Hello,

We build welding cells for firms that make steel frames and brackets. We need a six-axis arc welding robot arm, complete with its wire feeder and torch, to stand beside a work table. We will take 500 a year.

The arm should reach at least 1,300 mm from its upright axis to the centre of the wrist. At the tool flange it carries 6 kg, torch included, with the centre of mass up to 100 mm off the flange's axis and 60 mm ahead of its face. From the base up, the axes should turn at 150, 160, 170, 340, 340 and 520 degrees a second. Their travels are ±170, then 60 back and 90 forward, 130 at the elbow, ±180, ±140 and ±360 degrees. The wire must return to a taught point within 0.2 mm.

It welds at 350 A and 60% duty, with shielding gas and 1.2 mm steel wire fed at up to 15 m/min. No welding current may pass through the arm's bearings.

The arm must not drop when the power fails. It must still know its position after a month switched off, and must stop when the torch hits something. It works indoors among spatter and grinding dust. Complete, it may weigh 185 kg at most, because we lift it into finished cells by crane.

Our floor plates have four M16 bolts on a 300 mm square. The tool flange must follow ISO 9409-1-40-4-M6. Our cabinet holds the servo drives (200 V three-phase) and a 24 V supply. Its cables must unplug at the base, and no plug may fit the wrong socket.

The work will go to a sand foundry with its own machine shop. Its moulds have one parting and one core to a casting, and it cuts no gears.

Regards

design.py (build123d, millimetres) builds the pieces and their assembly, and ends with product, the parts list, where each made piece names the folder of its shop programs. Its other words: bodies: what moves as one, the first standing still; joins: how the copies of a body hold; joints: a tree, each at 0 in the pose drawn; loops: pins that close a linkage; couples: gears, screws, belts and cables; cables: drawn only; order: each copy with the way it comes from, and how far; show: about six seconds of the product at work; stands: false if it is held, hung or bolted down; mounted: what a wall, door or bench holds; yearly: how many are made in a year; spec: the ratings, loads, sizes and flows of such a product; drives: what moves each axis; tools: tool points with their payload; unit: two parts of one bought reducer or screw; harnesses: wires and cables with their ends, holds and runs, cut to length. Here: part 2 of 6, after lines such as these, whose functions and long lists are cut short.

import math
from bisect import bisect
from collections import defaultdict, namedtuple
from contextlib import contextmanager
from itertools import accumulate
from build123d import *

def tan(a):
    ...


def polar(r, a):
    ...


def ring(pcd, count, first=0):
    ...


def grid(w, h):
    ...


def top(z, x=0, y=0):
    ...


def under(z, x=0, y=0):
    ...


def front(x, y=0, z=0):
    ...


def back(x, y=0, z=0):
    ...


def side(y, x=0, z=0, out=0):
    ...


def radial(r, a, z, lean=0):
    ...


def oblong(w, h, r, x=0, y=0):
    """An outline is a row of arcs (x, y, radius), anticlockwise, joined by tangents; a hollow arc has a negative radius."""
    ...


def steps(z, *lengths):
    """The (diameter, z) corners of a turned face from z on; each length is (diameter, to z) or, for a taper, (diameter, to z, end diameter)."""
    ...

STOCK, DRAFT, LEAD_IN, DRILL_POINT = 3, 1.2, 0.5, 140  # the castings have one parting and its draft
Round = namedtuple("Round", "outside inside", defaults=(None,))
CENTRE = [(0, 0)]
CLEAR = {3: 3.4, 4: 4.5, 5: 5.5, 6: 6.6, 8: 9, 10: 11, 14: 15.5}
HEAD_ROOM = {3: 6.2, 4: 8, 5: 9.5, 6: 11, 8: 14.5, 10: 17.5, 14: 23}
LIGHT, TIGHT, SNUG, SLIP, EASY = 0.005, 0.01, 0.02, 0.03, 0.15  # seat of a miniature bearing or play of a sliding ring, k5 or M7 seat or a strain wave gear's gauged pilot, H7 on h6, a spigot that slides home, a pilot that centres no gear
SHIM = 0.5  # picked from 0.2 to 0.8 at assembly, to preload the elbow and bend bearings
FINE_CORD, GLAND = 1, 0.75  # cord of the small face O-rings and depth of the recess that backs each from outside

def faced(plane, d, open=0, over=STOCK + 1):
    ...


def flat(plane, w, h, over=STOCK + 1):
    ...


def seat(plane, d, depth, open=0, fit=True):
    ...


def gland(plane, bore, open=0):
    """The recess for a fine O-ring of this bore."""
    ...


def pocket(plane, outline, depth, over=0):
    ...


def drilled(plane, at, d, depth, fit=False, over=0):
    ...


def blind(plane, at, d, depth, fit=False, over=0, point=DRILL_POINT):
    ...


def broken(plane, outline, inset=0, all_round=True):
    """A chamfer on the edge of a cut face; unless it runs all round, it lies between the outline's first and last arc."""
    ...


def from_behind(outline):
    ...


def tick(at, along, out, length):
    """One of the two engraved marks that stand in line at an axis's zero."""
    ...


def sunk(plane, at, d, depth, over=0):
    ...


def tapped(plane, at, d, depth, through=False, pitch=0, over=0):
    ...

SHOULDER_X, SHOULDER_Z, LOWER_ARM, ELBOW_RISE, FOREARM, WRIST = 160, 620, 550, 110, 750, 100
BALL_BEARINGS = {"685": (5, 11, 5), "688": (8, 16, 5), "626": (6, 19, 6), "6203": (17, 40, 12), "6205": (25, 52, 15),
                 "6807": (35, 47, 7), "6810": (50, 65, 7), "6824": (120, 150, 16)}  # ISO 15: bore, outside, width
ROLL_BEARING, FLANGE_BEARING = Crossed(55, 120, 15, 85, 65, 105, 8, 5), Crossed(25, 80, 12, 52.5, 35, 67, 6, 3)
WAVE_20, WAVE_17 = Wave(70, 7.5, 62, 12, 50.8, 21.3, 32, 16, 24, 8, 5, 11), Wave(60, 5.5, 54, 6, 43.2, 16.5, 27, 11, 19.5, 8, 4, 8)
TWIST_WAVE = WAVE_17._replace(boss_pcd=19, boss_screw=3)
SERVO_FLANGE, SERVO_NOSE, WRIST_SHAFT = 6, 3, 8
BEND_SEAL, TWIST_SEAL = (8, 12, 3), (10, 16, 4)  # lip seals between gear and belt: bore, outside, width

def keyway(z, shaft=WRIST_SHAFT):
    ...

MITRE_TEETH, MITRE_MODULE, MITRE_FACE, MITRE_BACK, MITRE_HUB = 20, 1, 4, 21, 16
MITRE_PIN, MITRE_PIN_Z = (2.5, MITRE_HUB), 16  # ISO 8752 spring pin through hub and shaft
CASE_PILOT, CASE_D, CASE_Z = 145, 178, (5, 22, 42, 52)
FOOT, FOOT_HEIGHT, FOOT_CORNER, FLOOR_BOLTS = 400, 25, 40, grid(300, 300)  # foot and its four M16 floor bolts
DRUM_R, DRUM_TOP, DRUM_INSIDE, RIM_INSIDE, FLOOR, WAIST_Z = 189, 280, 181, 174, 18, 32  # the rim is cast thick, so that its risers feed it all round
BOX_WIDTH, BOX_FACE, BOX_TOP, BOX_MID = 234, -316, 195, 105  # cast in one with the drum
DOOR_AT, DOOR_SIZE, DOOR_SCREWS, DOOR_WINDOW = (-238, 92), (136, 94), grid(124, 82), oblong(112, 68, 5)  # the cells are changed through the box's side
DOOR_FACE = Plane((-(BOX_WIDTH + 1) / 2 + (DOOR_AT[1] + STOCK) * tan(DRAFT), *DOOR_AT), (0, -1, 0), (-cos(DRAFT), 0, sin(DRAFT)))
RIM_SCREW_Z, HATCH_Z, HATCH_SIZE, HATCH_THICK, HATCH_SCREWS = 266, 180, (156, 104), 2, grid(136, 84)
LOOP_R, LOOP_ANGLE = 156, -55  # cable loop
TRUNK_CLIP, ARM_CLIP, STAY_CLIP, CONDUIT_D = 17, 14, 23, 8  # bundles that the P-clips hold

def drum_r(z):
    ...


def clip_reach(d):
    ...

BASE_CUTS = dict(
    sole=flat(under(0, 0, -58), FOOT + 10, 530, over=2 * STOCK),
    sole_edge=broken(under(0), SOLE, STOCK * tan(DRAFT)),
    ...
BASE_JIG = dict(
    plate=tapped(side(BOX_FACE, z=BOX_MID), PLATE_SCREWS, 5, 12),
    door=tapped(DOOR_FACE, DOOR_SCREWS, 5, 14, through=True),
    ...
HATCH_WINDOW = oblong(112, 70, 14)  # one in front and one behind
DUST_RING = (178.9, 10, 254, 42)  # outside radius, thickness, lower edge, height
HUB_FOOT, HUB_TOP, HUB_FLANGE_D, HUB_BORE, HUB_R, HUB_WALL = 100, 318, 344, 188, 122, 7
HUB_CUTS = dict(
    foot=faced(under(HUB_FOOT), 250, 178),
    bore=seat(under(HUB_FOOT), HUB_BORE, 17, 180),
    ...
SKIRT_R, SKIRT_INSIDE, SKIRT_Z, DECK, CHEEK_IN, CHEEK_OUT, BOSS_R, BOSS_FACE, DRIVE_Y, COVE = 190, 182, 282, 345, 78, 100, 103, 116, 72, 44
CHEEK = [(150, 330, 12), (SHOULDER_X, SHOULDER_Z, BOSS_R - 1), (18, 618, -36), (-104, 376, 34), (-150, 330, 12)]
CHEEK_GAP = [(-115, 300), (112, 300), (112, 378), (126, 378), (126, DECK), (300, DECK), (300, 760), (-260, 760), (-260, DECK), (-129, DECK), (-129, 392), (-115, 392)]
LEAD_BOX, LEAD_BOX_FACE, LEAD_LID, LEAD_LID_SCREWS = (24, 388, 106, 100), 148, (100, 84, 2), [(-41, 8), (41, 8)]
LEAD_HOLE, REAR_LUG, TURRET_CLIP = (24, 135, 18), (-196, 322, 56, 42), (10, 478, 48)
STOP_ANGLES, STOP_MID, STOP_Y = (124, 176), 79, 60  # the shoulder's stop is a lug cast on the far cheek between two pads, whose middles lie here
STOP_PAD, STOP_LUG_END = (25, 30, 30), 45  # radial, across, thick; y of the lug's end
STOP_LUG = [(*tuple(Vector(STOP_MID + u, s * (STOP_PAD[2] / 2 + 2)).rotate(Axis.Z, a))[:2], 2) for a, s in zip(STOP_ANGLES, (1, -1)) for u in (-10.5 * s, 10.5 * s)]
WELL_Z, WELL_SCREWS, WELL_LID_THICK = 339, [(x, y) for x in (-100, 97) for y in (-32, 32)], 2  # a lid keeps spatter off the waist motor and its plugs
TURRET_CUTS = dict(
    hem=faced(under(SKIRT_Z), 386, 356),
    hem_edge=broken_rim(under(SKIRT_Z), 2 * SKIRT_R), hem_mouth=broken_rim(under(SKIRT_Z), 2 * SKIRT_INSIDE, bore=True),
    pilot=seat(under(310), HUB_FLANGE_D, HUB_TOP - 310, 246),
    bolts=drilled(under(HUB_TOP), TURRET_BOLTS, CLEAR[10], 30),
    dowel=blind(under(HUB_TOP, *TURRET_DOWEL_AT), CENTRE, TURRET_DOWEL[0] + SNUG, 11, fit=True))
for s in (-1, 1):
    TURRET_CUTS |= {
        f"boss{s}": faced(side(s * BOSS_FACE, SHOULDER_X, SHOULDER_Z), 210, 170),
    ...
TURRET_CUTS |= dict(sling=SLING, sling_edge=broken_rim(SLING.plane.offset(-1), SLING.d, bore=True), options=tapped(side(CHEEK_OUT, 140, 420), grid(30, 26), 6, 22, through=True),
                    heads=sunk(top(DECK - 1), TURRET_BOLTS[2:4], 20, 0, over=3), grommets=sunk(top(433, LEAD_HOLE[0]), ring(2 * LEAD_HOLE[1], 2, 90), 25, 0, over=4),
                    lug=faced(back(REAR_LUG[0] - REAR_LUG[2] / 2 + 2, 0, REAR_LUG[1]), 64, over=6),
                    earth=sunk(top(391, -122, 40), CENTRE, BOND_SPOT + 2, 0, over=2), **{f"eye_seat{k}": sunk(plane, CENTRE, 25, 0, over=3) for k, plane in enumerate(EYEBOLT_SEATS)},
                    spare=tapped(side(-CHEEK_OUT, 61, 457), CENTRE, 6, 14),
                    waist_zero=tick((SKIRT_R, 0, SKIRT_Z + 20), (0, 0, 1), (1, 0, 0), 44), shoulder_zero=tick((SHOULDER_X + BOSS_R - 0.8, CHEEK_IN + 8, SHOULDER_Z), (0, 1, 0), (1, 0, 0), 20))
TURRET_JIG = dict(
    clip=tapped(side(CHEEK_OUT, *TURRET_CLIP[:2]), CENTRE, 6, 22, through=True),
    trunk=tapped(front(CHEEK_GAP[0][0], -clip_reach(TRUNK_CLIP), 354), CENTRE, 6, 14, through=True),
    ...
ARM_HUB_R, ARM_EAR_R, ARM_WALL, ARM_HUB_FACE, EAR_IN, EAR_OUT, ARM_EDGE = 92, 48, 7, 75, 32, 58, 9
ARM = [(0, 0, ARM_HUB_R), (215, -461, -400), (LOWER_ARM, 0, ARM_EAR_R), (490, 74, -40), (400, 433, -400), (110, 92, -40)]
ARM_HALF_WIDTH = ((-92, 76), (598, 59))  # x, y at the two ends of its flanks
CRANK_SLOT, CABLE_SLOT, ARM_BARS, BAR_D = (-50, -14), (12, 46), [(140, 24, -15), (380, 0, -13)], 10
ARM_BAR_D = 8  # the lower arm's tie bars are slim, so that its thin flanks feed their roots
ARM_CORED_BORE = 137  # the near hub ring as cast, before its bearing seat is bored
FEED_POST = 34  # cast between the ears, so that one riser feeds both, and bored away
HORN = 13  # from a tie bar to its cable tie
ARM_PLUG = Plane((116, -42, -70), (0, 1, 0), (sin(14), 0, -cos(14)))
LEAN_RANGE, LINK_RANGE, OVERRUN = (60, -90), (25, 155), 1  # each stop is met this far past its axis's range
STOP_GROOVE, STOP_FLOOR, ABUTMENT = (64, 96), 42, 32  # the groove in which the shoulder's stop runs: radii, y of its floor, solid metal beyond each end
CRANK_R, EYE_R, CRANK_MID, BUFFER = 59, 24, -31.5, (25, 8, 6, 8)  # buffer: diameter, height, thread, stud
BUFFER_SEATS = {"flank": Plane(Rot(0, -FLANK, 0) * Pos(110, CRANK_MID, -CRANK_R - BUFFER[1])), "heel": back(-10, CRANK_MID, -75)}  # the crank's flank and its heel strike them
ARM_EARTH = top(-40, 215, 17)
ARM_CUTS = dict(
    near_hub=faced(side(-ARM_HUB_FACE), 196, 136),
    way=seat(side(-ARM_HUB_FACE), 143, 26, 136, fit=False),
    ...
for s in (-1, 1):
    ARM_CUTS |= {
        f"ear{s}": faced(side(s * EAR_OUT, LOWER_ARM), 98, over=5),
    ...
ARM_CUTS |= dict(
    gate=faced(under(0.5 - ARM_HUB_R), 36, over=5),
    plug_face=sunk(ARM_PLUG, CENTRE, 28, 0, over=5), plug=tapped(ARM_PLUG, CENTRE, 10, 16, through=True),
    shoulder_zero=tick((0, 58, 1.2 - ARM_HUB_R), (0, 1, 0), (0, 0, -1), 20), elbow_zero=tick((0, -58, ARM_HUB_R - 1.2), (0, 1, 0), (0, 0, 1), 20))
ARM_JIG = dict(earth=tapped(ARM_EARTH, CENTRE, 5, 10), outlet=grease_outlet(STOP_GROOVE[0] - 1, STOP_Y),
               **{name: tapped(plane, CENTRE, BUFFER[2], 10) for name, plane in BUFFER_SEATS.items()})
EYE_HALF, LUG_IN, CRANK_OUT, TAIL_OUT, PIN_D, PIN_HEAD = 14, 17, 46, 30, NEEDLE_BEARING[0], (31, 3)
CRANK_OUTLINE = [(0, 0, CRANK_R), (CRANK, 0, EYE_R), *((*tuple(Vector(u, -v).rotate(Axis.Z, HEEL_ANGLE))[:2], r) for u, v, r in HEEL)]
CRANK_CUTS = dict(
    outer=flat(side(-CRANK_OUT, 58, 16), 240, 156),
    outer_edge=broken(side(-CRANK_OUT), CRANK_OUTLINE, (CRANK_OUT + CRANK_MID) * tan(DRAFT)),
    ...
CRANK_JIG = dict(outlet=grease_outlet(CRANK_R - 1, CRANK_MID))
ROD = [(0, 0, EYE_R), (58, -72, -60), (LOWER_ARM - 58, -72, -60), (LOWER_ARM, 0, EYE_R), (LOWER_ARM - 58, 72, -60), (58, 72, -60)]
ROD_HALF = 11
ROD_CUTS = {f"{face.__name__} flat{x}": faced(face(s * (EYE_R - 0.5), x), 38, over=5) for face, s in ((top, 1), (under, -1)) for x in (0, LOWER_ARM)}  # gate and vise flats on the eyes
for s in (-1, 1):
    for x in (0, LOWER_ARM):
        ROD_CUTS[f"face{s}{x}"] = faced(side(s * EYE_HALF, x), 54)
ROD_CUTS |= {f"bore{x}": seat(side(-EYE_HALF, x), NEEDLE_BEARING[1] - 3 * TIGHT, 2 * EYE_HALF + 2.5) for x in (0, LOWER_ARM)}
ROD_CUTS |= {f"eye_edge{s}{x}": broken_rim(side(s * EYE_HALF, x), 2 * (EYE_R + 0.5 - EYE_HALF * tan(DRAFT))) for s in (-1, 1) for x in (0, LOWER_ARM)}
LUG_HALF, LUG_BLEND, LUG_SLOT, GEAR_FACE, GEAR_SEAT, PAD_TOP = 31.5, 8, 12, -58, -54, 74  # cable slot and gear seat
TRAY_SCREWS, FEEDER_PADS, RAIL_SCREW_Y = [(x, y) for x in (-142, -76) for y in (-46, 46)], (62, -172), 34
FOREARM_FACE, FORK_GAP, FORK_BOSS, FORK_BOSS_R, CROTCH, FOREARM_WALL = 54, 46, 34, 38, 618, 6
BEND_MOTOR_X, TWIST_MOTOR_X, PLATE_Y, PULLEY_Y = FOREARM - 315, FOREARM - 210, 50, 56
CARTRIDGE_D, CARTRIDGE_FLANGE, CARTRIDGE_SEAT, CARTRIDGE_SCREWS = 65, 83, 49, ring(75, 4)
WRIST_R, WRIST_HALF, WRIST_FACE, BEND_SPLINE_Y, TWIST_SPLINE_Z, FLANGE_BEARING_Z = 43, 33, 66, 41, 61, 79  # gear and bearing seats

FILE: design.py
WRIST_NECK = [(38, 29.5, 10), (37, 30, 24), (36, 31, 36), (36.5, 33.5, 46), (39.5, 38.5, 53), (42.6, 42.4, 60), (WRIST_R + 0.1, WRIST_R, WRIST_FACE), (WRIST_R + 0.1, WRIST_R, WRIST_FACE + 6)]  # half axes, z
BEND_CUP_Y, TWIST_CUP_Z = BEND_SPLINE_Y - WAVE_17.cup, TWIST_SPLINE_Z + WAVE_17.cup
SPLINE_SCREWS, RING_SCREWS = ring(WAVE_17.pcd, WAVE_17.count), ring(FLANGE_BEARING.outer_pcd, 6, 30)
QUILL_SEAT, QUILL_TOP = 50.5, TWIST_SPLINE_Z - WAVE_17.width  # one bore centres quill, circular spline and ring
SPLINE_SEAL, BODY_SEAL, FLANGE_SEAL, TRUNNION_SEAL = 47, 61, 58, 31  # bores of the O-rings
TWIST_BEARINGS, END_PLAY = (MITRE_BACK, 44.5), 0.05  # the inner rings are pressed home on a spacer and the outer rings slide, so no press loads the balls
SPACER_Z, COLLAR_Z = (z + BALL_BEARINGS["688"][2] for z in TWIST_BEARINGS)
BEND_BEARINGS, BEND_KEY_Y, END_KEY, BEND_OUTLET = (22, 47), 40.5, 61.5, (-17, -26)
WRIST_CUTS = dict(
    near=faced(side(-WRIST_HALF), 91),
    bend_bearing=seat(side(-WRIST_HALF), CARTRIDGE_D - TIGHT, 7),
    cup=seat(side(-26), 60, 26 - BEND_CUP_Y, fit=False),
    pilot=seat(side(-BEND_CUP_Y), 11 - LIGHT, 2.5),
    pilot_relief=sunk(side(-22), CENTRE, 8.5, 1),
    cup_screws=tapped(side(-BEND_CUP_Y), ring(WAVE_17.boss_pcd, WAVE_17.boss_count), WAVE_17.boss_screw, 9.6),
    outlet_way=blind(side(-BEND_CUP_Y, z=BEND_OUTLET[1]), CENTRE, 4, BEND_CUP_Y + BEND_OUTLET[0] + 2),
    far=faced(side(WRIST_HALF), 91),
    trunnion_seal=gland(side(WRIST_HALF), TRUNNION_SEAL),
    trunnion=seat(side(WRIST_HALF - GLAND), 30, 13 - GLAND),
    trunnion_screws=tapped(side(WRIST_HALF), ring(39, 4, 45), 4, 11),
    gear_room=seat(side(20), 25, 20, fit=False),
    face=faced(top(WRIST_FACE), 92, 50),
    seal=gland(top(WRIST_FACE), BODY_SEAL, 40),
    unit=seat(top(WRIST_FACE - GLAND), WAVE_17.od + TIGHT, WRIST_FACE - GLAND - QUILL_SEAT, 30),
    spline=tapped(top(QUILL_SEAT), SPLINE_SCREWS, 3, 10.5),
    shaft_room=sunk(top(46), CENTRE, 25, 46),
    ring=tapped(top(WRIST_FACE), RING_SCREWS, 3, 9.5),
    gate=faced(under(0.4 - WRIST_R), 42, over=5),
    twist_outlet=tapped(under(0.4 - WRIST_R), CENTRE, 4, 16, through=True),  # spent grease leaves by these two
    bend_outlet=tapped(under(0.4 - WRIST_R, y=BEND_OUTLET[0]), CENTRE, 4, 8), outlet_bore=blind(under(0.4 - WRIST_R, y=BEND_OUTLET[0]), CENTRE, 3.3, 16.5),
    zero=tick((0.5 - WRIST_R, WRIST_HALF - 5, 0), (0, 1, 0), (-1, 0, 0), 14))
BEND_HOUSING = Round(steps(26, (50 - LIGHT, WRIST_HALF), (54, FORK_BOSS), (CARTRIDGE_D - 0.08, CARTRIDGE_SEAT), (CARTRIDGE_FLANGE, FOREARM_FACE)),
                     steps(26, (45, BEND_SPLINE_Y - GLAND), (SPLINE_SEAL + 2 * FINE_CORD, BEND_SPLINE_Y), (WAVE_17.od + TIGHT, FOREARM_FACE)))
CARTRIDGE_CUTS = dict(screws=drilled(top(FOREARM_FACE), CARTRIDGE_SCREWS, CLEAR[4], 5))
BEND_HOUSING_CUTS = CARTRIDGE_CUTS | dict(spline=tapped(top(BEND_SPLINE_Y), SPLINE_SCREWS, 3, 8, through=True))
RETAINER_Y = (BEND_SPLINE_Y + WAVE_17.width, 55.3)
BEND_RETAINER = Round(steps(RETAINER_Y[0], (WAVE_17.od, 51.5), (46, RETAINER_Y[1])),
                      steps(RETAINER_Y[0], (SPLINE_SEAL + 2 * FINE_CORD, RETAINER_Y[0] + GLAND), (16 + LIGHT, BEND_BEARINGS[1] + 5 + END_PLAY), (BEND_SEAL[1], RETAINER_Y[1])))
BEND_RETAINER_CUTS = dict(screws=drilled(top(51.5), SPLINE_SCREWS, CLEAR[3], 5), grease=tapped(top(RETAINER_Y[1], 19), CENTRE, 4, 8.5, through=True))
BEND_SHAFT = Round(steps(BEND_BEARINGS[0], (5 - LIGHT, 27), (6.5, 31), (8 - TIGHT, 46), (10.4, BEND_BEARINGS[1]), (8 + LIGHT, 52), (8 - TIGHT, 68)))
BEND_SHAFT_CUTS = dict(gear_key=keyway(BEND_KEY_Y), pulley_key=keyway(END_KEY))
SPINDLE_BORES = (16 + LIGHT, SPACER_Z + END_PLAY), (13, TWIST_BEARINGS[1]), (16 + LIGHT, FOREARM_FACE)
WRIST_TRUNNION = Round(steps(MITRE_BACK, (30 - SLIP, WRIST_HALF), (54, 35), (50 + TIGHT, 43), (26, FOREARM_FACE)), steps(MITRE_BACK, *SPINDLE_BORES))
WRIST_TRUNNION_CUTS = dict(screws=drilled(top(43), WRIST_CUTS["trunnion_screws"].at, CLEAR[4], 10))
WRIST_SHIM = (59, CARTRIDGE_D - 0.5)  # bore, outside
BEARING_CAP = Round(steps(42 + SHIM, (CARTRIDGE_D - 0.1, CARTRIDGE_SEAT), (CARTRIDGE_FLANGE, FOREARM_FACE)), steps(42 + SHIM, (WRIST_SHIM[0], FOREARM_FACE)))
TWIST_SHAFT = Round(steps(9, (8 - TIGHT, MITRE_BACK), (8 + LIGHT, COLLAR_Z), (TWIST_SEAL[0], PULLEY_Y), (8 - TIGHT, 68)))
TWIST_RELIEF = (7.8, SPACER_Z, TWIST_BEARINGS[1])  # between the two journals: diameter, from, to
TWIST_SHAFT_CUTS = dict(key=keyway(END_KEY), pin=drilled(front(WRIST_SHAFT / 2, z=MITRE_PIN_Z), CENTRE, MITRE_PIN[0], WRIST_SHAFT))
BEARING_SPACER = Round(steps(SPACER_Z, (10.4, TWIST_BEARINGS[1])), steps(SPACER_Z, (8.1, TWIST_BEARINGS[1])))
TWIST_QUILL = Round(steps(MITRE_BACK, (22, QUILL_SEAT), (WAVE_17.od, QUILL_TOP)), steps(MITRE_BACK, *SPINDLE_BORES, (46, QUILL_TOP)))
TWIST_QUILL_CUTS = dict(screws=drilled(top(QUILL_TOP), SPLINE_SCREWS, CLEAR[3], 5), grease=drilled(top(QUILL_TOP), ring(34, 3, 30), 4, 5))
RING_SPIGOT, RING_NOTCH = TWIST_SPLINE_Z + 0.2, TWIST_SPLINE_Z + 3.3  # the spigot is notched over the spline's screw heads
WRIST_RING = Round(steps(RING_SPIGOT, (WAVE_17.od, WRIST_FACE), (86, 84)),
                   steps(RING_SPIGOT, (45, 77), (56, FLANGE_BEARING_Z - GLAND), (FLANGE_SEAL + 2 * FINE_CORD, FLANGE_BEARING_Z), (FLANGE_BEARING.od + TIGHT, 84)))
WRIST_RING_CUTS = dict(**{f"notch{a}": flat(under(RING_NOTCH).rotated((0, 0, a)), WAVE_17.od + 2, 8) for a in (0, 60, 120)},
                       screws=drilled(under(WRIST_FACE), RING_SCREWS, CLEAR[3], 13), zero=tick((-WRIST_R, 0, 75), (0, 0, 1), (-1, 0, 0), 22))
WRIST_RING_JIG = dict(grease=tapped(front(WRIST_R, z=74), CENTRE, 4, 21, through=True))
TOOL_BOLTS = ring(40, 4, 45)  # ISO 9409-1-40-4-M6
TOOL_FLANGE = Round(steps(TWIST_CUP_Z - 3, (WAVE_17.boss_bore - LIGHT, TWIST_CUP_Z), (FLANGE_BEARING.bore - LIGHT, 91), (50 - TIGHT, WRIST)), steps(WRIST - 6, (25, WRIST)))
TOOL_FLANGE_CUTS = dict(
    tool=tapped(top(WRIST), TOOL_BOLTS, 6, 9, through=True),
    dowel=drilled(top(WRIST), [(0, 20)], 6, 9, fit=True),
    bearing=tapped(top(WRIST), ring(FLANGE_BEARING.inner_pcd, 6), 3, 9, through=True),
    cup=tapped(under(TWIST_CUP_Z), ring(TWIST_WAVE.boss_pcd, TWIST_WAVE.boss_count), TWIST_WAVE.boss_screw, 8),
    zero=tick((25, 0, WRIST - 4.5), (0, 0, 1), (1, 0, 0), 12))

# ---------------------------------------------------------------- torch, in the wrist's frame with +x toward the torch

SENSOR_D, SENSOR_END, SENSOR_SCREWS, TORCH_X = 74, 138, ring(56, 4), 145
SENSOR_LEAD = radial(0, -70, 118)
TORCH_ARM, TORCH_ARM_THICK, BRACKET_SCREWS = [(0, 0, 36), (66, -10, 6), (66, 10, 6)], 10, [(57 + x, y) for x, y in grid(18, 17)]
TORCH_ARM_CUTS = dict(sensor=drilled(top(TORCH_ARM_THICK), SENSOR_SCREWS, CLEAR[5], TORCH_ARM_THICK), bracket=tapped(top(TORCH_ARM_THICK), BRACKET_SCREWS, 5, TORCH_ARM_THICK, through=True))
BRACKET_WIDTH, BRACKET_FOOT, CLAMP_BACK, CLAMP_Z, CLAMP_SIZE, TORCH_GRIP = 30, 12, 112, 236, (56, 62), 32
TORCH_BRACKET = [(44, 126, 3), (58, 177, 54), (CLAMP_BACK - 3, 268, 3), (95, 268, 3), (58, 176, -34), (72, SENSOR_END + 6, -6), (44, SENSOR_END - 3, 3)]
CLAMP_BOLTS, CLAMP_SCREWS = ring(36, 2, 90), grid(44, 42)
TORCH_BRACKET_CUTS = dict(
    heads=sunk(under(SENSOR_END - BRACKET_FOOT), BRACKET_SCREWS, HEAD_ROOM[5], 0, over=4), arm=drilled(under(SENSOR_END - BRACKET_FOOT), BRACKET_SCREWS, CLEAR[5], BRACKET_FOOT),
    clamp=drilled(front(CLAMP_BACK, z=CLAMP_Z), CLAMP_BOLTS, CLEAR[6], 20))
TORCH_KEY, KEY_TIP, KEY_SCREW_X = (6, 20), 12.5, -25  # a dowel keys the body in its clamp, and the side screw locks the dowel
CLAMP_CUTS = dict(cap=tapped(front(-0.5), CLAMP_SCREWS, 5, 14), bracket=tapped(back(CLAMP_BACK - TORCH_X), CLAMP_BOLTS, 6, 11.5),
                  key=drilled(back(CLAMP_BACK - TORCH_X), CENTRE, TORCH_KEY[0], 18, fit=True))
CLAMP_JIG = dict(key=tapped(side(CLAMP_SIZE[0] / 2, KEY_SCREW_X), CENTRE, 5, 27, through=True))
CLAMP_CAP_DEPTH, CLAMP_BORE = 25, dict(grip=seat(top(CLAMP_SIZE[1] / 2), TORCH_GRIP, CLAMP_SIZE[1], fit=False))
CLAMP_CAP, CLAMP_CAP_SEAT = [(1, -27.5, 0.5), (CLAMP_CAP_DEPTH - 14, -14, 14), (CLAMP_CAP_DEPTH - 14, 14, 14), (1, 27.5, 0.5)], 13
CLAMP_CAP_CUTS = dict(**{f"corner{k}": pocket(front(CLAMP_CAP_SEAT, *at), oblong(20, 20, 5.5), 0, over=12) for k, at in enumerate(grid(53, 51))},
                      screws=drilled(front(CLAMP_CAP_SEAT), CLAMP_SCREWS, CLEAR[5], CLAMP_CAP_SEAT))
NECK_D, NECK_WALL, NECK_SLEEVE, NECK_TOP, NECK_KNEE, NECK_ANGLE, NECK_RADIUS, NECK_END = 16, 3.5, 20, 348, 428, 50, 70, 85
# Current and gas go from the cable's fitting through conductor, ferrule and neck; body, nut and clamp are insulated from them
BODY_TOP, CABLE_SEAT, CABLE_SEAL, LINER_SEAT, FERRULE_TOP, FERRULE_SEAL, NECK_SEAT, FERRULE_END, NUT_LIP, NUT_END = 195, 200, 220, 318, 328, 335, 342, 357, 362, 370
GAS_SEAL, GAS_BORE, BODY_NOSE = (9.6, 1.5), 12, 33  # groove and cord of the O-rings, the bore that they seal in, and what the nut is locked on
TORCH_BODY = Round(steps(BODY_TOP, (TORCH_GRIP, 267), (48, 284), (35, 316), (BODY_NOSE, 352)), steps(BODY_TOP, (24, 327), (27, 352)))
TORCH_WAIST, TORCH_BODY_THREAD = (32, 284, 302), (35, 1.5, 299, 352)  # diameter, from, to; M35 x 1.5: size, pitch, from, to
TORCH_BODY_JIG = dict(key=drilled(back(-TORCH_GRIP / 2, z=CLAMP_Z), CENTRE, TORCH_KEY[0] + SNUG, 6, fit=True))
BODY_INSULATOR = Round(steps(BODY_TOP, (23.9, 327), (26.9, 356)), steps(BODY_TOP, (20, 330), (24, 356)))
TORCH_CONDUCTOR = Round(steps(CABLE_SEAT, (19.9, 330), (23.9, NECK_SEAT)), steps(CABLE_SEAT, (13, 216), (GAS_BORE, 226), (10, LINER_SEAT), (GAS_BORE, NECK_SEAT)))
CABLE_TAP = tapped(under(CABLE_SEAT), CENTRE, 14, 14, through=True, pitch=1)
NECK_PIN, NECK_PIN_R, NECK_PIN_ANGLES = (3, 10), 9, (100, -100)  # two dowels clock the neck, one way round only
NECK_PINS, PIN_FLOAT = [polar(NECK_PIN_R, a) for a in NECK_PIN_ANGLES], 0.15  # they float this far each way in radial slots, so that the spigot alone centres it
CONDUCTOR_CUTS = {f"dowel_slot{a}": pocket(top(NECK_SEAT), [(*polar(NECK_PIN_R + s * PIN_FLOAT, a), (NECK_PIN[0] + SNUG) / 2) for s in (-1, 1)], 6) for a in NECK_PIN_ANGLES}
NECK_FERRULE = Round(steps(FERRULE_TOP, (GAS_BORE - SLIP, NECK_SEAT), (23.5, FERRULE_END)), steps(FERRULE_TOP, (9.5, 331, 7), (7, NECK_TOP), (NECK_D + 0.1, FERRULE_END)))
FERRULE_GROOVE = (GAS_SEAL[0], FERRULE_SEAL - 1, FERRULE_SEAL + 1)
FERRULE_JIG = dict(pins=blind(under(NECK_SEAT), NECK_PINS, NECK_PIN[0], 4.8, fit=True))
THRUST_BUSH = Round(steps(FERRULE_END, (31, NUT_LIP), (22, NUT_END + 1)), steps(FERRULE_END, (NECK_D + 0.5, NUT_END + 1)))
NECK_NUT = Round(steps(300, (40, 366), (40, NUT_END, 34)), steps(300, (33.5, NUT_LIP), (22.4, NUT_END)))
NECK_NUT_TAP, NUT_SCREW_Z = tapped(under(300), CENTRE, 35, 19, through=True, pitch=1.5), (324, 342)
NECK_NUT_JIG = dict(spanner=drilled(back(-20, z=336), CENTRE, 5, 4), **{f"lock{z}": tapped(side(20, z=z), CENTRE, 5, 5, through=True) for z in NUT_SCREW_Z})
LINER, LINER_HEAD, TIP_BACK, TIP_SEAT, BUSH_END = (2, 4.5), (11.8, 6.5), -36, -28, -50  # bore, outside; head and its flats; z = 0 is the tip's end
TIP_HOLDER = Round(steps(-NECK_END - 12, (8.8, -NECK_END), (NECK_D, -78), (12, BUSH_END), (10, TIP_SEAT)), steps(-NECK_END - 12, (6.5, -42), (6.5, -41.55, 5), (5, TIP_SEAT)))
TIP_HOLDER_THREAD = (12, 1, -76, TIP_SEAT)  # M12 x 1: size, pitch, from, to
TIP_THREAD = tapped(top(TIP_SEAT), CENTRE, 6, 10)
TIP_HOLDER_JIG = {f"gas{a}": drilled(radial(5.5, a, -45), CENTRE, 2, 11) for a in (0, 90)}
CONTACT_TIP = Round(steps(TIP_BACK, (6, TIP_SEAT), (8, -8), (8, 0, 5)), steps(TIP_BACK, (3.6, TIP_BACK + 1.9, 1.4), (1.4, 0)))  # a 60 degree cone leads the wire in
TIP_UNDERCUT = (4.6, TIP_SEAT - 2, TIP_SEAT)  # the thread runs out here, so that the shoulder seats on the holder: diameter, from, to
CONTACT_TIP_THREAD = (6, 1, TIP_BACK, TIP_SEAT - 1.5)  # M6: size, pitch, from, to
CONTACT_TIP_CUTS = {f"spanner{k}": flat(face(s * 3.5, z=-16), 10, 8, over=1) for k, (face, s) in enumerate(((front, 1), (back, -1)))}  # 7 across flats
NOZZLE = Round(steps(-72, (22, -22), (22, -2, 19)), steps(-72, (18.4, -69), (17, -46), (16, -2)))
NOZZLE_TAP = tapped(under(-72), CENTRE, 18, 24, pitch=1)
GUARD_TOP, GUARD_D, BOOT_D, GUARD_TIES, LEAD_D = 8, 26, 46, (14, 73), 5
COUPLING_D, COUPLING_Z, COUPLING_TIE, COUPLING_ANGLE = 14, (108, 178), 116, -35  # the sensor's lead parts beside the boot

# ---------------------------------------------------------------- wire feeder: x runs along the wire, z stands on its frame

RAIL = [(73, 40, 6), (-226, 40, 6), (-226, 28, 6), (-199, 12, -10), (-183, -40, 6), (73, -40, 6)]
RAIL_THICK, FEEDER_KNEE, FEEDER_TILT = 6, -78, 54
STAY_KNEE, STAY_WIDTH, STAY_THICK, STAY_FOOT, STAY_DROP, STAY_ANGLE, STAY_CORNER = (-260, 77), 110, 4, 72, 240, 67, 10
STAY_SCREWS, STAY_TIE = [(-60, -43), (-38, -43)], (-18, -48)  # a cable tie goes through the third hole
STAY_BACK = Plane(Rot(0, -STAY_ANGLE, 0) * under(-STAY_THICK).location)
STAY_JIG = dict(clips=drilled(STAY_BACK, [(x, clip_reach(STAY_CLIP)) for x in (40, 200)], CLEAR[6], STAY_THICK), conduit=drilled(STAY_BACK, [(227, 30)], CLEAR[6], STAY_THICK))
FEEDER_WIDTH, FEEDER_BRACKET_THICK, FEEDER_FOOT, FEEDER_LEG = 140, 4, 70, 88
FOOT_SCREWS, LEG_SCREWS = [(x - 42, y) for x, y in grid(32, 64)], [(x + 54, y + 22) for x, y in grid(40, 66)]
RAIL_SCREWS = [(x, y) for x in FEEDER_PADS for y in (-RAIL_SCREW_Y, RAIL_SCREW_Y)]
FEEDER_BRACKET_JIG = dict(frame=drilled(Plane(Rot(0, -FEEDER_TILT, 0)), LEG_SCREWS, CLEAR[6], FEEDER_BRACKET_THICK))
RAIL_CUTS = dict(bracket=tapped(top(RAIL_THICK, FEEDER_KNEE), FOOT_SCREWS, 6, RAIL_THICK, through=True),
                 stay=tapped(top(RAIL_THICK, *STAY_KNEE), [(-x, y) for x, y in STAY_SCREWS], 6, RAIL_THICK, through=True))
RAIL_EDGES = dict(upper=broken(top(RAIL_THICK), RAIL), lower=broken(under(0), from_behind(RAIL)))
FRAME_THICK, FRAME_SPAN, FRAME_HEIGHT, FRAME_SLOT = 3, (16, 150), 132, oblong(16, 34, 8, 100, 52)
WIRE_Y, WIRE_Z, ROLL_X, FEED_ROLL_D, FEED_PLATE_Y, FEED_PLATE_THICK = -96, 120, 80, 40, -70, 10
FEED_AXIS, FEED_MOTOR_AT = (ROLL_X, WIRE_Z - FEED_ROLL_D / 2), (165, 100)
FEED_MOTOR_SCREWS = [(ROLL_X + x, FEED_AXIS[1] + z) for x, z in ((-32, -12), (32, -12), (36, 6))]
VALVE_AT, VALVE_SCREWS, SENSOR_SOCKET_AT = (128, 48), [(128, 38), (128, 58)], (126, 6)
FRAME_BASE_HOLES = [(LEG_SCREWS, CLEAR[6]), (VALVE_SCREWS, CLEAR[4]), ([SENSOR_SOCKET_AT], 12.2)]
FRAME_WALL_HOLES = [(FEED_MOTOR_SCREWS, CLEAR[5]), ([FEED_AXIS], 22)]
FEED_PLATE = [(30, 86, 8), (130, 86, 8), (160, 68, -20), (278, 94, 6), (276, 146, 8), (30, 146, 8)]
LEVER_PIVOT, LEVER_STUD, LEVER_Z, OUTLET_SPAN, OUTLET_SIZE = 118, 38, WIRE_Z + 20, (210, 284), (44, 64)
OUTLET = oblong(OUTLET_SPAN[1] - OUTLET_SPAN[0], OUTLET_SIZE[1], 6, sum(OUTLET_SPAN) / 2, WIRE_Z)
OUTLET_SCREWS, INLET_SCREWS = [(222, WIRE_Z - 26), (272, WIRE_Z - 26), (272, WIRE_Z + 26)], [(30, WIRE_Z - 8), (46, WIRE_Z - 8)]
SOCKET_SCREWS, WIRE_OFFSET = [(222, WIRE_Z - 11), (272.5, WIRE_Z - 11), (272.5, WIRE_Z + 11)], WIRE_Y - FEED_PLATE_Y + FEED_PLATE_THICK  # the live screws end inside the plate

FEED_PLATE_CUTS = dict(
    shaft=drilled(side(-FEED_PLATE_THICK, *FEED_AXIS), CENTRE, 16, FEED_PLATE_THICK),
    screws=drilled(side(-FEED_PLATE_THICK), FEED_MOTOR_SCREWS, CLEAR[5], FEED_PLATE_THICK),
    blocks=tapped(side(-FEED_PLATE_THICK), OUTLET_SCREWS + SOCKET_SCREWS + INLET_SCREWS, 4, FEED_PLATE_THICK, through=True),
    pivot=tapped(side(-FEED_PLATE_THICK, LEVER_PIVOT, LEVER_Z), CENTRE, 5, FEED_PLATE_THICK, through=True))
ROLLER_Z, LEVER_THICK, SPRING_SEAT, SPRING = WIRE_Z + 9.5, 12, LEVER_Z + 8, (12, 2, 24, 30)  # spring: outside, wire, fitted and free length
LEVER = [(LEVER_STUD - 4, LEVER_Z + 2, 6), (ROLL_X, ROLLER_Z, 7), (LEVER_PIVOT, LEVER_Z, 8)]
LEVER_CUTS = dict(pivot=drilled(side(-LEVER_THICK, LEVER_PIVOT, LEVER_Z), CENTRE, 8, LEVER_THICK, fit=True), pin=drilled(side(-LEVER_THICK, ROLL_X, ROLLER_Z), CENTRE, 5, LEVER_THICK, fit=True))
LEVER_FORK = dict(fork=pocket(top(SPRING_SEAT, LEVER_STUD - 6, -LEVER_THICK / 2), oblong(20, 5.6, 2.8), 15.5))  # the swing bolt is pulled out of it to change the wire
PIVOT_BUSH = Round(steps(0, (8 - 0.04, LEVER_THICK + 0.1), (13, 15)), steps(0, (5.2, 15)))
ROLLER_PIN = Round(steps(1, (5.03, LEVER_THICK), (6 + LIGHT, 19), (9, 21)))
FEED_ROLL = Round(steps(-6, (FEED_ROLL_D, 6), (22, 15)), steps(-6, (10, 15)))
FEED_VEE = [(FEED_ROLL_D / 2, -0.76), (FEED_ROLL_D / 2 - 1, -0.4), (FEED_ROLL_D / 2 - 1, 0.4), (FEED_ROLL_D / 2, 0.76)]  # 40 degrees, for 1.2 mm wire
FEED_ROLL_JIG = dict(screw=tapped(front(11, z=10.5), CENTRE, 4, 7, through=True))
PRESSURE_KNOB = Round(steps(0, (14, 8), (26, 32), (26, 34, 22)))
KNOB_THREAD = tapped(under(0), CENTRE, 5, 20)
INLET_FACE, INLET_DEPTH, INLET_TOP = 8, 26, WIRE_Z + 8
INLET_BLOCK = [(INLET_FACE + 1, WIRE_Z - 15, 1), (55, WIRE_Z - 15, 1), (55, INLET_TOP - 1, 1), (29, INLET_TOP + 6, -6), (20, INLET_TOP + 2, 2), (INLET_FACE + 1, INLET_TOP + 3, 1)]
CONDUIT_FITTING = (12, 1.5, 11, 24)  # a compression fitting grips the wire's conduit: thread, pitch, stud, length
SWING_Z, SWING_EYE, SWING_LENGTH, SWING_PIN = WIRE_Z + 2, (12, 6), 65, (5, 12)  # DIN 444 M5 x 65 on a dowel
INLET_CUTS = dict(
    screws=drilled(side(-INLET_DEPTH), INLET_SCREWS, CLEAR[4], INLET_DEPTH), hinge=blind(side(0, LEVER_STUD, SWING_Z, 1), CENTRE, SWING_PIN[0] + 0.1, SWING_PIN[1] + 0.1),
    slot=pocket(top(INLET_TOP, LEVER_STUD - 2, -LEVER_THICK / 2), oblong(22, SWING_EYE[1] + 0.4, 2.8), 12.5, over=2),
    fitting=tapped(back(INLET_FACE, WIRE_OFFSET, WIRE_Z), CENTRE, CONDUIT_FITTING[0], CONDUIT_FITTING[2] + 1, pitch=CONDUIT_FITTING[1]),
    wire=drilled(front(56, WIRE_OFFSET, WIRE_Z), CENTRE, 3.5, 33))
# The torch cable's power pin is clamped in a split brass socket; both clamp screws pass through a groove in the pin, so that it cannot pull out
POWER_PIN, SOCKET_SPAN, SOCKET_HALF, SOCKET_THICK, SOCKET_END = GAS_BORE, (216, 279), 17, 27, OUTLET_SPAN[1]
SOCKET_SPLIT, SOCKET_GAP, PIN_GROOVE, SOCKET_GRIP = 248, 1, (10, 262, 7), 8  # the cap begins here; its gap; diameter, middle and width of the groove; metal under the fixing screws
GUIDE_TUBE, GUIDE_SLEEVE = (6, 1.5, 102, 223), 8  # diameter, wall, from, to; outside of its insulation
GAS_PORT, PORT_FACE, SOCKET_LUG, LUG_FACE = 237, 13, (239, WIRE_Z + 18), 11
GAS_SEALS = (GAS_PORT - 6, GAS_PORT + 6)  # gas enters the power pin between two O-rings, apart from the wire
PIN_SCREWS = [(PIN_GROOVE[1], WIRE_Z + s * 8.3) for s in (-1, 1)]
POWER_SOCKET = [(SOCKET_SPAN[0] + 3, WIRE_Z - SOCKET_HALF + 3, 3), (SOCKET_SPAN[1] - 3, WIRE_Z - SOCKET_HALF + 3, 3), (SOCKET_SPAN[1] - 3, WIRE_Z + SOCKET_HALF - 3, 3),
                (SOCKET_SPLIT + 6, WIRE_Z + SOCKET_HALF + 6, -6), (SOCKET_SPLIT - 3, WIRE_Z + 24, 3), (232, WIRE_Z + 24, 3), (223, WIRE_Z + 14, -6), (SOCKET_SPAN[0] + 3, WIRE_Z + 5, 3)]
POWER_SOCKET_CUTS = dict(
    heads=sunk(side(-SOCKET_THICK), SOCKET_SCREWS, HEAD_ROOM[4], SOCKET_THICK - SOCKET_GRIP), screws=drilled(side(-SOCKET_GRIP), SOCKET_SCREWS, CLEAR[4], SOCKET_GRIP),
    clamp=tapped(side(-SOCKET_THICK), PIN_SCREWS, 6, SOCKET_THICK, through=True),
    pin=blind(front(SOCKET_SPAN[1], WIRE_OFFSET, WIRE_Z), CENTRE, POWER_PIN, 52, fit=True),
    tube=sunk(back(SOCKET_SPAN[0], WIRE_OFFSET, WIRE_Z), CENTRE, GUIDE_TUBE[0] + 0.1, GUIDE_TUBE[3] - SOCKET_SPAN[0]), wire=drilled(back(GUIDE_TUBE[3], WIRE_OFFSET, WIRE_Z), CENTRE, 3, 4),
    port_face=sunk(under(WIRE_Z - SOCKET_HALF, GAS_PORT, WIRE_OFFSET), CENTRE, 16, SOCKET_HALF - PORT_FACE), port=tapped(under(WIRE_Z - PORT_FACE, GAS_PORT, WIRE_OFFSET), CENTRE, 8, 9, through=True))
POWER_SOCKET_STEPS = dict(  # milled after the bore is reamed
    split=flat(side(WIRE_OFFSET + SOCKET_GAP / 2, SOCKET_SPLIT + 17, WIRE_Z + 5), 34, 50, over=12),
    lug_face=pocket(side(-LUG_FACE, SOCKET_LUG[0] - 6, SOCKET_LUG[1] + 3), oblong(46, 24, 5.5), 0, over=SOCKET_THICK - LUG_FACE),
    lug=tapped(side(-LUG_FACE, *SOCKET_LUG), CENTRE, 8, LUG_FACE, through=True))
SOCKET_CAP = oblong(SOCKET_SPAN[1] - SOCKET_SPLIT - 1, 2 * SOCKET_HALF, 3, (SOCKET_SPAN[1] + SOCKET_SPLIT + 1) / 2, WIRE_Z)
SOCKET_CAP_THICK = SOCKET_THICK + WIRE_OFFSET - SOCKET_GAP / 2
SOCKET_CAP_CUTS = dict(screws=drilled(side(-SOCKET_THICK), PIN_SCREWS, CLEAR[6], SOCKET_CAP_THICK), pin=seat(POWER_SOCKET_CUTS["pin"].plane, POWER_PIN, SOCKET_SPAN[1] - SOCKET_SPLIT - 1, fit=False))
OUTLET_ROOM = [(219.5, 106.5, 5.5), (275, 106.5, 5.5), (275, 133.5, 5.5), (254, 142, -3), (245, 143, 5.5), (219.5, 143, 5.5)]  # the block is a hood over socket, terminal and gas fitting
OUTLET_CUTS = dict(
    heads=sunk(side(-OUTLET_SIZE[0]), OUTLET_SCREWS, HEAD_ROOM[4], 13), screws=drilled(side(-31), OUTLET_SCREWS, CLEAR[4], 31),
    room=pocket(side(0, out=1), [(x, -z, r) for x, z, r in OUTLET_ROOM[::-1]], SOCKET_THICK + 8),
    pin=pocket(side(0, OUTLET_SPAN[1], WIRE_Z, 1), oblong(24, POWER_PIN + 1, 5.5), 23), tube=pocket(side(0, OUTLET_SPAN[0], WIRE_Z, 1), oblong(24, GUIDE_SLEEVE + 1, 4.4), 20.5),
    cable=pocket(side(0, OUTLET_SPAN[0], SOCKET_LUG[1], 1), oblong(24, 15, 5.5), 26), hose=pocket(side(0, GAS_PORT, WIRE_Z - 26, 1), oblong(10, 28, 4.4), 21))


# ---------------------------------------------------------------- shared features

LOW = (Align.CENTER, Align.CENTER, Align.MIN)
HIGH = (Align.CENTER, Align.CENTER, Align.MAX)


def tangents(arcs, inset=0):
    """For each arc of an outline: where it begins, its middle, where it ends, its centre and its radius."""
    arcs = [(x, y, r - inset) for x, y, r in arcs]
    ways = [math.atan2(b[1] - a[1], b[0] - a[0]) + math.asin((a[2] - b[2]) / math.dist(a[:2], b[:2])) for a, b in zip(arcs, arcs[1:] + arcs[:1])]
    found = []
    for (x, y, r), come, go in zip(arcs, ways[-1:] + ways, ways):
        turn = (go - come) % math.tau if r > 0 else -((come - go) % math.tau)
        found.append((*[(x + r * math.sin(w), y - r * math.cos(w)) for w in (come, come + turn / 2, go)], (x, y), r))
    return found


def contour(arcs, plane=Plane.XY, inset=0):
    corners = tangents(arcs, inset)
    with BuildSketch(plane) as sketch:
        with BuildLine():
            for here, following in zip(corners, corners[1:] + corners[:1]):
                ThreePointArc(*here[:3])
                Line(here[2], following[0])
        make_face()
    return sketch.sketch


def polygon(points, plane=Plane.XZ):
    with BuildSketch(plane) as sketch:
        with BuildLine():
            Polyline(*points, close=True)
        make_face()
    return sketch.sketch


def across(y):
    return Plane.XZ.offset(-y)


def rod(plane, d, start, end, end_d=None):
    """A round bar or cone on the plane's normal."""
    if end_d is None:
        return Solid.make_cylinder(d / 2, end - start, plane.offset(start))
    return Solid.make_cone(d / 2, end_d / 2, end - start, plane.offset(start))


def block(x0, x1, y0, y1, z0, z1):
    return Solid.make_box(x1 - x0, y1 - y0, z1 - z0, Plane((x0, y0, z0)))


def boss(plane, d, height):
    """A cast boss with its draft."""
    return rod(plane, d, 0, height, d - 2 * height * tan(DRAFT))


def drafted(arcs, plane, height, edge=0, inset=0):
    """An outline raised from the parting along the plane's normal (against it for a negative height), with draft and a rounded edge."""
    way = plane.z_dir * math.copysign(1, height)
    with BuildPart() as pad:
        extrude(contour(arcs, plane, inset), abs(height), dir=way)
        draft([f for f in pad.faces() if abs(f.normal_at().dot(way)) < 0.5], Plane(plane.origin, z_dir=way), DRAFT)
        if edge:
            fillet(pad.faces().sort_by(Axis((0, 0, 0), way))[-1].edges(), edge)
    return pad.part


def slab(arcs, half, edge=0, y=0):
    """An outline in XZ, drafted to both sides of its parting."""
    return drafted(arcs, across(y), half, edge).fuse(drafted(arcs, across(y), -half, edge))


def section(x, half_width, half_height, fullness):
    """A section across X, between an ellipse (fullness 2) and a rectangle."""
    edges = []
    for way in (1, -1):
        turns = [k * math.pi / 400 for k in range(401)]
        fine = [Vector(x, way * half_width * abs(math.sin(t)) ** (2 / fullness) * (0 < k < 400), half_height * math.copysign(abs(math.cos(t)) ** (2 / fullness), math.cos(t))) for k, t in enumerate(turns)]
        run = [0, *accumulate((b - a).length for a, b in zip(fine, fine[1:]))]
        spots = [(bisect(run, s := run[-1] * k / 12) - 1, s) for k in range(1, 12)]
        points = [fine[0], *(fine[i] + (fine[i + 1] - fine[i]) * ((s - run[i]) / (run[i + 1] - run[i])) for i, s in spots), fine[-1]]
        edges.append(Edge.make_spline(points, [Vector(0, k * way * run[-1] / 12, 0) for k in (1, -1)], parameters=list(range(13)), scale=False))
    return Wire(edges)


def half_section(shape):
    """The (radius, z) corners of a turned piece, with a lead-in on each square outer corner."""
    (_, low), (_, high), inside = shape.outside[0], shape.outside[-1], shape.inside or []
    if not inside:
        inside = [(0, low), (0, high)]
    elif inside[0][1] > low:
        inside = [(0, low), (0, inside[0][1]), *inside]
    elif inside[-1][1] < high:
        inside = [*inside, (0, inside[-1][1]), (0, high)]
    corners, points = [Vector(d / 2, z) for d, z in shape.outside + inside[::-1]], []
    for a, b, c in zip(corners[-1:] + corners, corners, corners[1:] + corners[:1]):
        come, go = b - a, c - b
        size = round(min(LEAD_IN, 0.3 * come.length, 0.3 * go.length, max(0, b.X - 2) / 4), 1)
        if size and come.normalized().cross(go.normalized()).Z > 0.99999:
            points += [b - come.normalized() * size, b + go.normalized() * size]
        else:
            points.append(b)
    return [(p.X, p.Y) for p in points]


def drill_depth(cut):
    """The full-diameter depth of the drill ahead of a tap."""
    return cut.depth + (0 if cut.through else 2 * cut.pitch)


def removed(cut):
    """What one machined feature takes away."""
    if cut.kind == "flat":
        w, h = cut.outline
        return [cut.plane.location * block(-w / 2, w / 2, -h / 2, h / 2, 0, cut.over)]
    if cut.kind == "pocket":
        return [Solid.extrude(contour(cut.outline, cut.plane.offset(-cut.depth)).face(), cut.plane.z_dir * (cut.depth + cut.over))]
    if cut.kind == "tick":
        slots = [contour([(*p, r) for p in cut.outline], cut.plane.offset(z)).wire() for r, z in ((0.05, 0.05 - cut.depth), (2 * cut.depth, cut.depth))]
        return [Solid.make_loft(slots, ruled=True)]
    if cut.kind == "edge":
        corners = tangents(cut.outline)
        path = [edge for here, following in zip(corners, corners[1:] + corners[:1]) for edge in (Edge.make_three_point_arc(*here[:3]), Edge.make_line(here[2], following[0]))]
        start, along = path[1] @ 0, path[1] % 0
        wedge = polygon([(-cut.depth, 0), (cut.depth, -2 * cut.depth), (cut.depth, 0)], Plane(start, along.cross(Vector(0, 0, 1)), -along))
        return [cut.plane.location * Solid.sweep(wedge.face(), Wire(path[1:] + path[:1] if cut.through else path[1:-2]))]
    r, low, high = cut.d / 2, -cut.depth, cut.over
    if cut.kind == "backface":
        low, high = low - STOCK - 1, low
    if cut.kind == "spigot":
        points = [(r, low), (cut.open / 2, low), (cut.open / 2, 0), (r - LEAD_IN, 0), (r, -LEAD_IN)]
    elif cut.kind in ("rim", "mouth"):
        out = cut.depth if cut.kind == "rim" else -cut.depth
        points = [(r - out, 0), (r + out, 2 * low), (r + out, 0)]
    elif cut.kind == "groove":
        points = [(cut.open / 2, low), (r, low), (r, 0), (cut.open / 2, 0)]
    elif cut.kind == "seat" and cut.fit and not cut.through:
        points = [(0, low), (r, low), (r, -LEAD_IN), (r + LEAD_IN, 0), (0, 0)]
    elif cut.kind == "tap" and not cut.through:
        core, end = round(cut.d - cut.pitch + 0.01, 1) / 2, -drill_depth(cut)
        points = [(0, end - core / tan(DRILL_POINT / 2)), (core, end), (core, low), (r, low), (r, high), (0, high)]
    elif cut.kind == "hole" and not cut.through:
        points = [(0, low - r / tan(cut.point / 2)), (r, low), (r, high), (0, high)]
    else:
        points = [(0, low), (r, low), (r, high), (0, high)]
    tool = Solid.revolve(polygon(points).face(), 360, Axis.Z)
    return [cut.plane.location * Pos(x, y) * tool for x, y in cut.at]


def machine(*tables):
    """Cuts the listed faces, seats, pockets and holes into the part that is being built."""
    for table in tables:
        for cut in table.values():
            add(removed(cut), mode=Mode.SUBTRACT, clean=False)


def pierce(plane, at, d, start, end):
    add([rod(Plane(plane.location * Pos(*p)), d, start, end) for p in at], mode=Mode.SUBTRACT)


def turned(outside, inside=None):
    with BuildPart() as piece:
        revolve(polygon(half_section(Round(outside, inside))), Axis.Z)
    return piece.part


def plate(arcs, thickness, holes, *tables, slots=()):
    with BuildPart() as piece:
        extrude(contour(arcs), thickness, dir=(0, 0, 1))
        for at, d in holes:
            pierce(Plane.XY, at, d, 0, thickness)
        for slot in slots:
            extrude(contour(slot), thickness, dir=(0, 0, 1), mode=Mode.SUBTRACT)
        machine(*tables)
    return piece.part


# ---------------------------------------------------------------- castings: the outer form with its stock, the core, and the machined piece

def base_form():
    parting = top(-STOCK)
    with BuildPart() as form:
        add(drafted(oblong(FOOT, FOOT, FOOT_CORNER), parting, FOOT_HEIGHT + STOCK, 3))
        add(boss(parting, 2 * drum_r(-STOCK), DRUM_TOP + 2 * STOCK))
        add(drafted(oblong(BOX_WIDTH + 1, 228, 10, y=BOX_FACE + 100), parting, BOX_TOP + STOCK, 4))
    return form.part


def base_core():
    pad, ledge = WAIST_Z + 3 + STOCK, DUST_RING[2] - 6
    with BuildPart() as core:
        extrude(contour(oblong(BOX_WIDTH - 22, 160, 26, y=BOX_MID), across(BOX_FACE - 10)), 200, dir=(0, 1, 0))
        add(rod(Plane.XY, 2 * DRUM_R + 4, 0, DRUM_TOP), mode=Mode.SUBTRACT)
        extrude(contour(oblong(160, 136, 20, y=BOX_MID - 9), across(-230)), 90, dir=(0, 1, 0))
        revolve(polygon([(0, FLOOR), (22, FLOOR), (24, pad), (70, pad), (76, FLOOR), (DRUM_INSIDE - 6, FLOOR), (DRUM_INSIDE + 2, FLOOR + 8), (DRUM_INSIDE, ledge - 10), (RIM_INSIDE, ledge),
                         (RIM_INSIDE, DRUM_TOP + 50), (0, DRUM_TOP + 50)]), Axis.Z)
        add([rod(BASE_CUTS["stop_pad"].plane, 58, -30, STOCK, 52), rod(top(FLOOR + 6, *polar(LOOP_R - 8, LOOP_ANGLE)), 48, -10, 0, 44)], mode=Mode.SUBTRACT)
        extrude(contour(DOOR_WINDOW, DOOR_FACE), 14, dir=-DOOR_FACE.z_dir)
        add(block(-125, 125, BOX_FACE - 50, BOX_FACE, -10, BOX_TOP + 8))
        add(Solid.extrude(contour(HATCH_WINDOW, front(-200, z=HATCH_Z)).face(), (400, 0, 0)) & boss(top(-STOCK), 2 * drum_r(-STOCK), DRUM_TOP))
    return core.part


def make_base():
    with BuildPart() as base:
        add(base_form())
        add(base_core(), mode=Mode.SUBTRACT)
        machine(BASE_CUTS, BASE_JIG)
    return base.part


def waist_hub_form():
    flange, r = HUB_TOP - 20, HUB_FLANGE_D / 2 + STOCK
    with BuildPart() as form:
        revolve(polygon([(0, HUB_FOOT - STOCK), (HUB_R, HUB_FOOT - STOCK), (HUB_R + 4, flange - 3), (HUB_R + 7, flange), (r - 0.5, flange), (r, HUB_TOP + STOCK), (0, HUB_TOP + STOCK)]), Axis.Z)
    return form.part


def waist_hub_core():
    bore, inside = HUB_BORE / 2 - STOCK, HUB_R - HUB_WALL
    with BuildPart() as core:
        revolve(polygon([(0, HUB_FOOT - 40), (bore, HUB_FOOT - 40), (bore, HUB_FOOT + 16), (inside - 3, HUB_FOOT + 16), (inside, HUB_FOOT + 19), (inside + 3, HUB_TOP), (inside + 3, HUB_TOP + 40), (0, HUB_TOP + 40)]), Axis.Z)
    return core.part


def make_waist_hub():
    with BuildPart() as hub:
        add(waist_hub_form())
        add(waist_hub_core(), mode=Mode.SUBTRACT)
        machine(HUB_CUTS)
    return hub.part


def turret_form():
    ridge, foot = DECK + 3.5, CHEEK_OUT - 0.5
    with BuildPart() as skirt:  # the deck sweeps up into the cheeks
        with BuildSketch(Plane.XZ) as half:
            Polygon((0, SKIRT_Z - 8), (SKIRT_R, SKIRT_Z - 8), (SKIRT_R, DECK - 2), (168, DECK + 3), (128, DECK + 52), (0, DECK + 52), align=None)
            fillet(half.vertices().group_by(Axis.X)[-1].sort_by(Axis.Y)[-1], 8)
        revolve(axis=Axis.Z)
        for s in (-1, 1):
            with BuildSketch(Plane.YZ):
                with BuildLine():
                    RadiusArc((s * foot, DECK + COVE), (s * (foot + COVE - 2), DECK + 0.5), -s * COVE)
                    Polyline((s * (foot + COVE - 2), DECK + 0.5), (s * 200, ridge - 200 * tan(DRAFT)), (s * 200, 420), (s * foot, 420), (s * foot, DECK + COVE))
                make_face()
            extrude(amount=200, both=True, mode=Mode.SUBTRACT)
    with BuildPart() as form:
        add(skirt.part)
        add(slab(CHEEK, CHEEK_OUT, 5))
        add([boss(side(0, SHOULDER_X, SHOULDER_Z, s), 2 * BOSS_R + 2, BOSS_FACE + STOCK) for s in (-1, 1)])
        add(slab(oblong(*LEAD_BOX[2:], 8, *LEAD_BOX[:2]), LEAD_BOX_FACE + 2))
        add(slab(oblong(*REAR_LUG[2:], 6, *REAR_LUG[:2]), 22, 3))
    return form.part


def turret_core():
    axis = side(0, SHOULDER_X, SHOULDER_Z, 1)
    with BuildPart() as core:
        extrude(polygon(CHEEK_GAP), CHEEK_IN, both=True)
        extrude(contour(STOP_LUG, side(CHEEK_IN, SHOULDER_X, SHOULDER_Z, -1)), CHEEK_IN - STOP_LUG_END, dir=(0, -1, 0), mode=Mode.SUBTRACT)
        fillet(core.faces().sort_by(Axis.Y)[-1].inner_wires().edges(), 2.5)
        revolve(polygon([(0, 240), (205, 240), (205, SKIRT_Z - STOCK), (SKIRT_INSIDE, SKIRT_Z - STOCK), (SKIRT_INSIDE, 306), (178, 310), (169, 310), (169, HUB_TOP - STOCK), (126, HUB_TOP - STOCK), (118, 334), (0, 334)]), Axis.Z)
        for x, y in WELL_SCREWS:
            extrude(contour(oblong(36, 20, 8, x + math.copysign(9, x), y), top(WELL_Z)), 12, dir=(0, 0, -1), mode=Mode.SUBTRACT)
        add([rod(axis, CASE_PILOT - 2 * STOCK, a, b) for a, b in ((-150, -CHEEK_IN), (CHEEK_IN - 3, 150))])
        add([rod(axis, CASE_D - 5, a, b) for a, b in ((-150, -97), (97, 150))])
        extrude(contour(oblong(64, 70, 10, LEAD_BOX[0], 392), Plane.XZ), 185, both=True)
    return core.part


def make_turret():
    with BuildPart() as turret:
        add(turret_form())
        add(turret_core(), mode=Mode.SUBTRACT)
        machine(TURRET_CUTS, TURRET_JIG)
    return turret.part


def tie_bar(plane, half, d=BAR_D):
    """Leaves a bar across a core, with a horn along the plane's normal to which the cables are tied."""
    add([rod(Plane(plane.origin, z_dir=(0, 1, 0)), d, -half, half), rod(plane, d - 1, 0, HORN + 8)], mode=Mode.SUBTRACT)


def arm_body(inset, edge):
    (x0, y0), (x1, y1) = ARM_HALF_WIDTH
    with BuildPart() as body:
        add(drafted(ARM, Plane.XZ, -y0 - 5, inset=inset))
        split(bisect_by=Plane((x0, y0 - inset, 0), z_dir=(y0 - y1, x1 - x0, 0)), keep=Keep.BOTTOM)
        fillet(body.faces().sort_by(Axis.Y)[-1].edges(), edge)
        mirror(about=Plane.XZ)
    return body.part


def lower_arm_form():
    with BuildPart() as form:
        add(arm_body(0, ARM_EDGE))
        add([boss(side(s * 60), 174, ARM_HUB_FACE + STOCK - 60) for s in (-1, 1)])
        add([boss(side(s * 45, LOWER_ARM), 92, EAR_OUT + 4 - 45) for s in (-1, 1)])
    return form.part


def stop_sector(inner, outer, y, reach):
    """The ring that the middles of the stop's pads sweep in the arm's far side, carried on by reach at both ends."""
    first, last = STOP_ANGLES[0] - 90 - LEAN_RANGE[0] - OVERRUN, STOP_ANGLES[1] - 90 - LEAN_RANGE[1] + OVERRUN
    with BuildSketch(across(y)) as sector:
        with BuildLine():
            for r in (inner, outer):
                CenterArc((0, 0), r, first, last - first)
            for a, on in ((first, -reach), (last, reach)):
                Polyline(*(Vector(p).rotate(Axis.Z, a) for p in ((inner, 0), (inner, on), (outer, on), (outer, 0))))
        make_face()
    return Solid.extrude(sector.sketch.face(), (0, 100 - y, 0))


def lower_arm_core():
    axis, far = side(0, out=1), 125
    with BuildPart() as core:
        add(arm_body(ARM_WALL, 4))
        add([block(LOWER_ARM - 62, 700, -80, 80, -80, 80), rod(axis, 132, 48, 80), rod(axis, 176, -80, CRANK_SLOT[0]), rod(axis, 176, CRANK_SLOT[1], -6), rod(ARM_PLUG, 30, -15, 0)], mode=Mode.SUBTRACT)
        add([rod(ARM_EARTH, 18, -30, 0), block(-20, 30, CRANK_SLOT[0] - 1, CRANK_SLOT[1] + 1, -far, -62)], mode=Mode.SUBTRACT)
        for x, y, z in ARM_BARS:
            tie_bar(front(x, y, z), 110, ARM_BAR_D)
        extrude(polygon([(-10, -far), (-10, -62), (40, -50), (175, 34), (175, far), (-far, far), (-far, -far)], across(CRANK_SLOT[0])), CRANK_SLOT[1] - CRANK_SLOT[0], dir=(0, 1, 0))
        add(block(-far, 230, CRANK_SLOT[1], 25, 34, far))
        add([BUFFER_SEATS["flank"].location * rib for rib in (block(-15, 15, -40, 15, -16, 0), block(-5, 5, -40, 8, -120, -16))], mode=Mode.SUBTRACT)
        extrude(polygon([(0, 0), (110, 34), (110, far), (-far, far), (-far, -105)], across(CABLE_SLOT[0])), CABLE_SLOT[1] - CABLE_SLOT[0], dir=(0, 1, 0))
        add(block(-far, -10, CRANK_SLOT[1], CABLE_SLOT[0], -far, 34).cut(rod(axis, 2 * ARM_HUB_R - 1, -20, 20)))
        for inner, floor, reach in ((STOP_GROOVE[0] - ARM_WALL, STOP_FLOOR - ARM_WALL, ARM_WALL), (40, 48, ABUTMENT)):  # the groove's walls, and the solid ends that the pads strike
            add(stop_sector(inner, STOP_GROOVE[1] + ARM_WALL, floor, STOP_PAD[2] / 2 + reach), mode=Mode.SUBTRACT)
        add([stop_sector(*STOP_GROOVE, STOP_FLOOR, STOP_PAD[2] / 2), block(55, 86, STOP_FLOOR, 100, 40, 80)])
        add(rod(axis, ARM_CORED_BORE, -110, -45))
        add(block(LOWER_ARM - 52, LOWER_ARM + 85, -EAR_IN - 1, EAR_IN + 1, -80, 80))
        pierce(axis, [(LOWER_ARM, 0)], FEED_POST, -EAR_OUT, EAR_OUT)
        extrude(contour(oblong(50, 60, 10, y=-4), front(LOWER_ARM - 70)), 25, dir=(1, 0, 0))
    return core.part


def make_lower_arm():
    with BuildPart() as arm:
        add(lower_arm_form())
        add(lower_arm_core(), mode=Mode.SUBTRACT)
        machine(ARM_CUTS, ARM_JIG)
    return arm.part


def crank_form():
    return slab(CRANK_OUTLINE, (CRANK_OUT - LUG_IN) / 2 + STOCK, 2, y=-(CRANK_OUT + LUG_IN) / 2)


def crank_core():
    return rod(side(0, out=1), 44, -75, 12)


def make_crank():
    with BuildPart() as crank:
        add(crank_form())
        add(crank_core(), mode=Mode.SUBTRACT)
        machine(CRANK_CUTS, CRANK_JIG)
    return crank.part


def link_rod_form():
    with BuildPart() as form:
        add(slab(ROD, ROD_HALF, 6))
        add([boss(side(0, x, 0, s), 2 * EYE_R + 1, EYE_HALF + 2) for x in (0, LOWER_ARM) for s in (-1, 1)])
    return form.part


def make_link_rod():
    with BuildPart() as link:
        add(link_rod_form())
        machine(ROD_CUTS)
    return link.part


def feeder_pad(x, length):
    return slab(oblong(length, 50, 6, x, PAD_TOP + STOCK - 25), 46, 3)
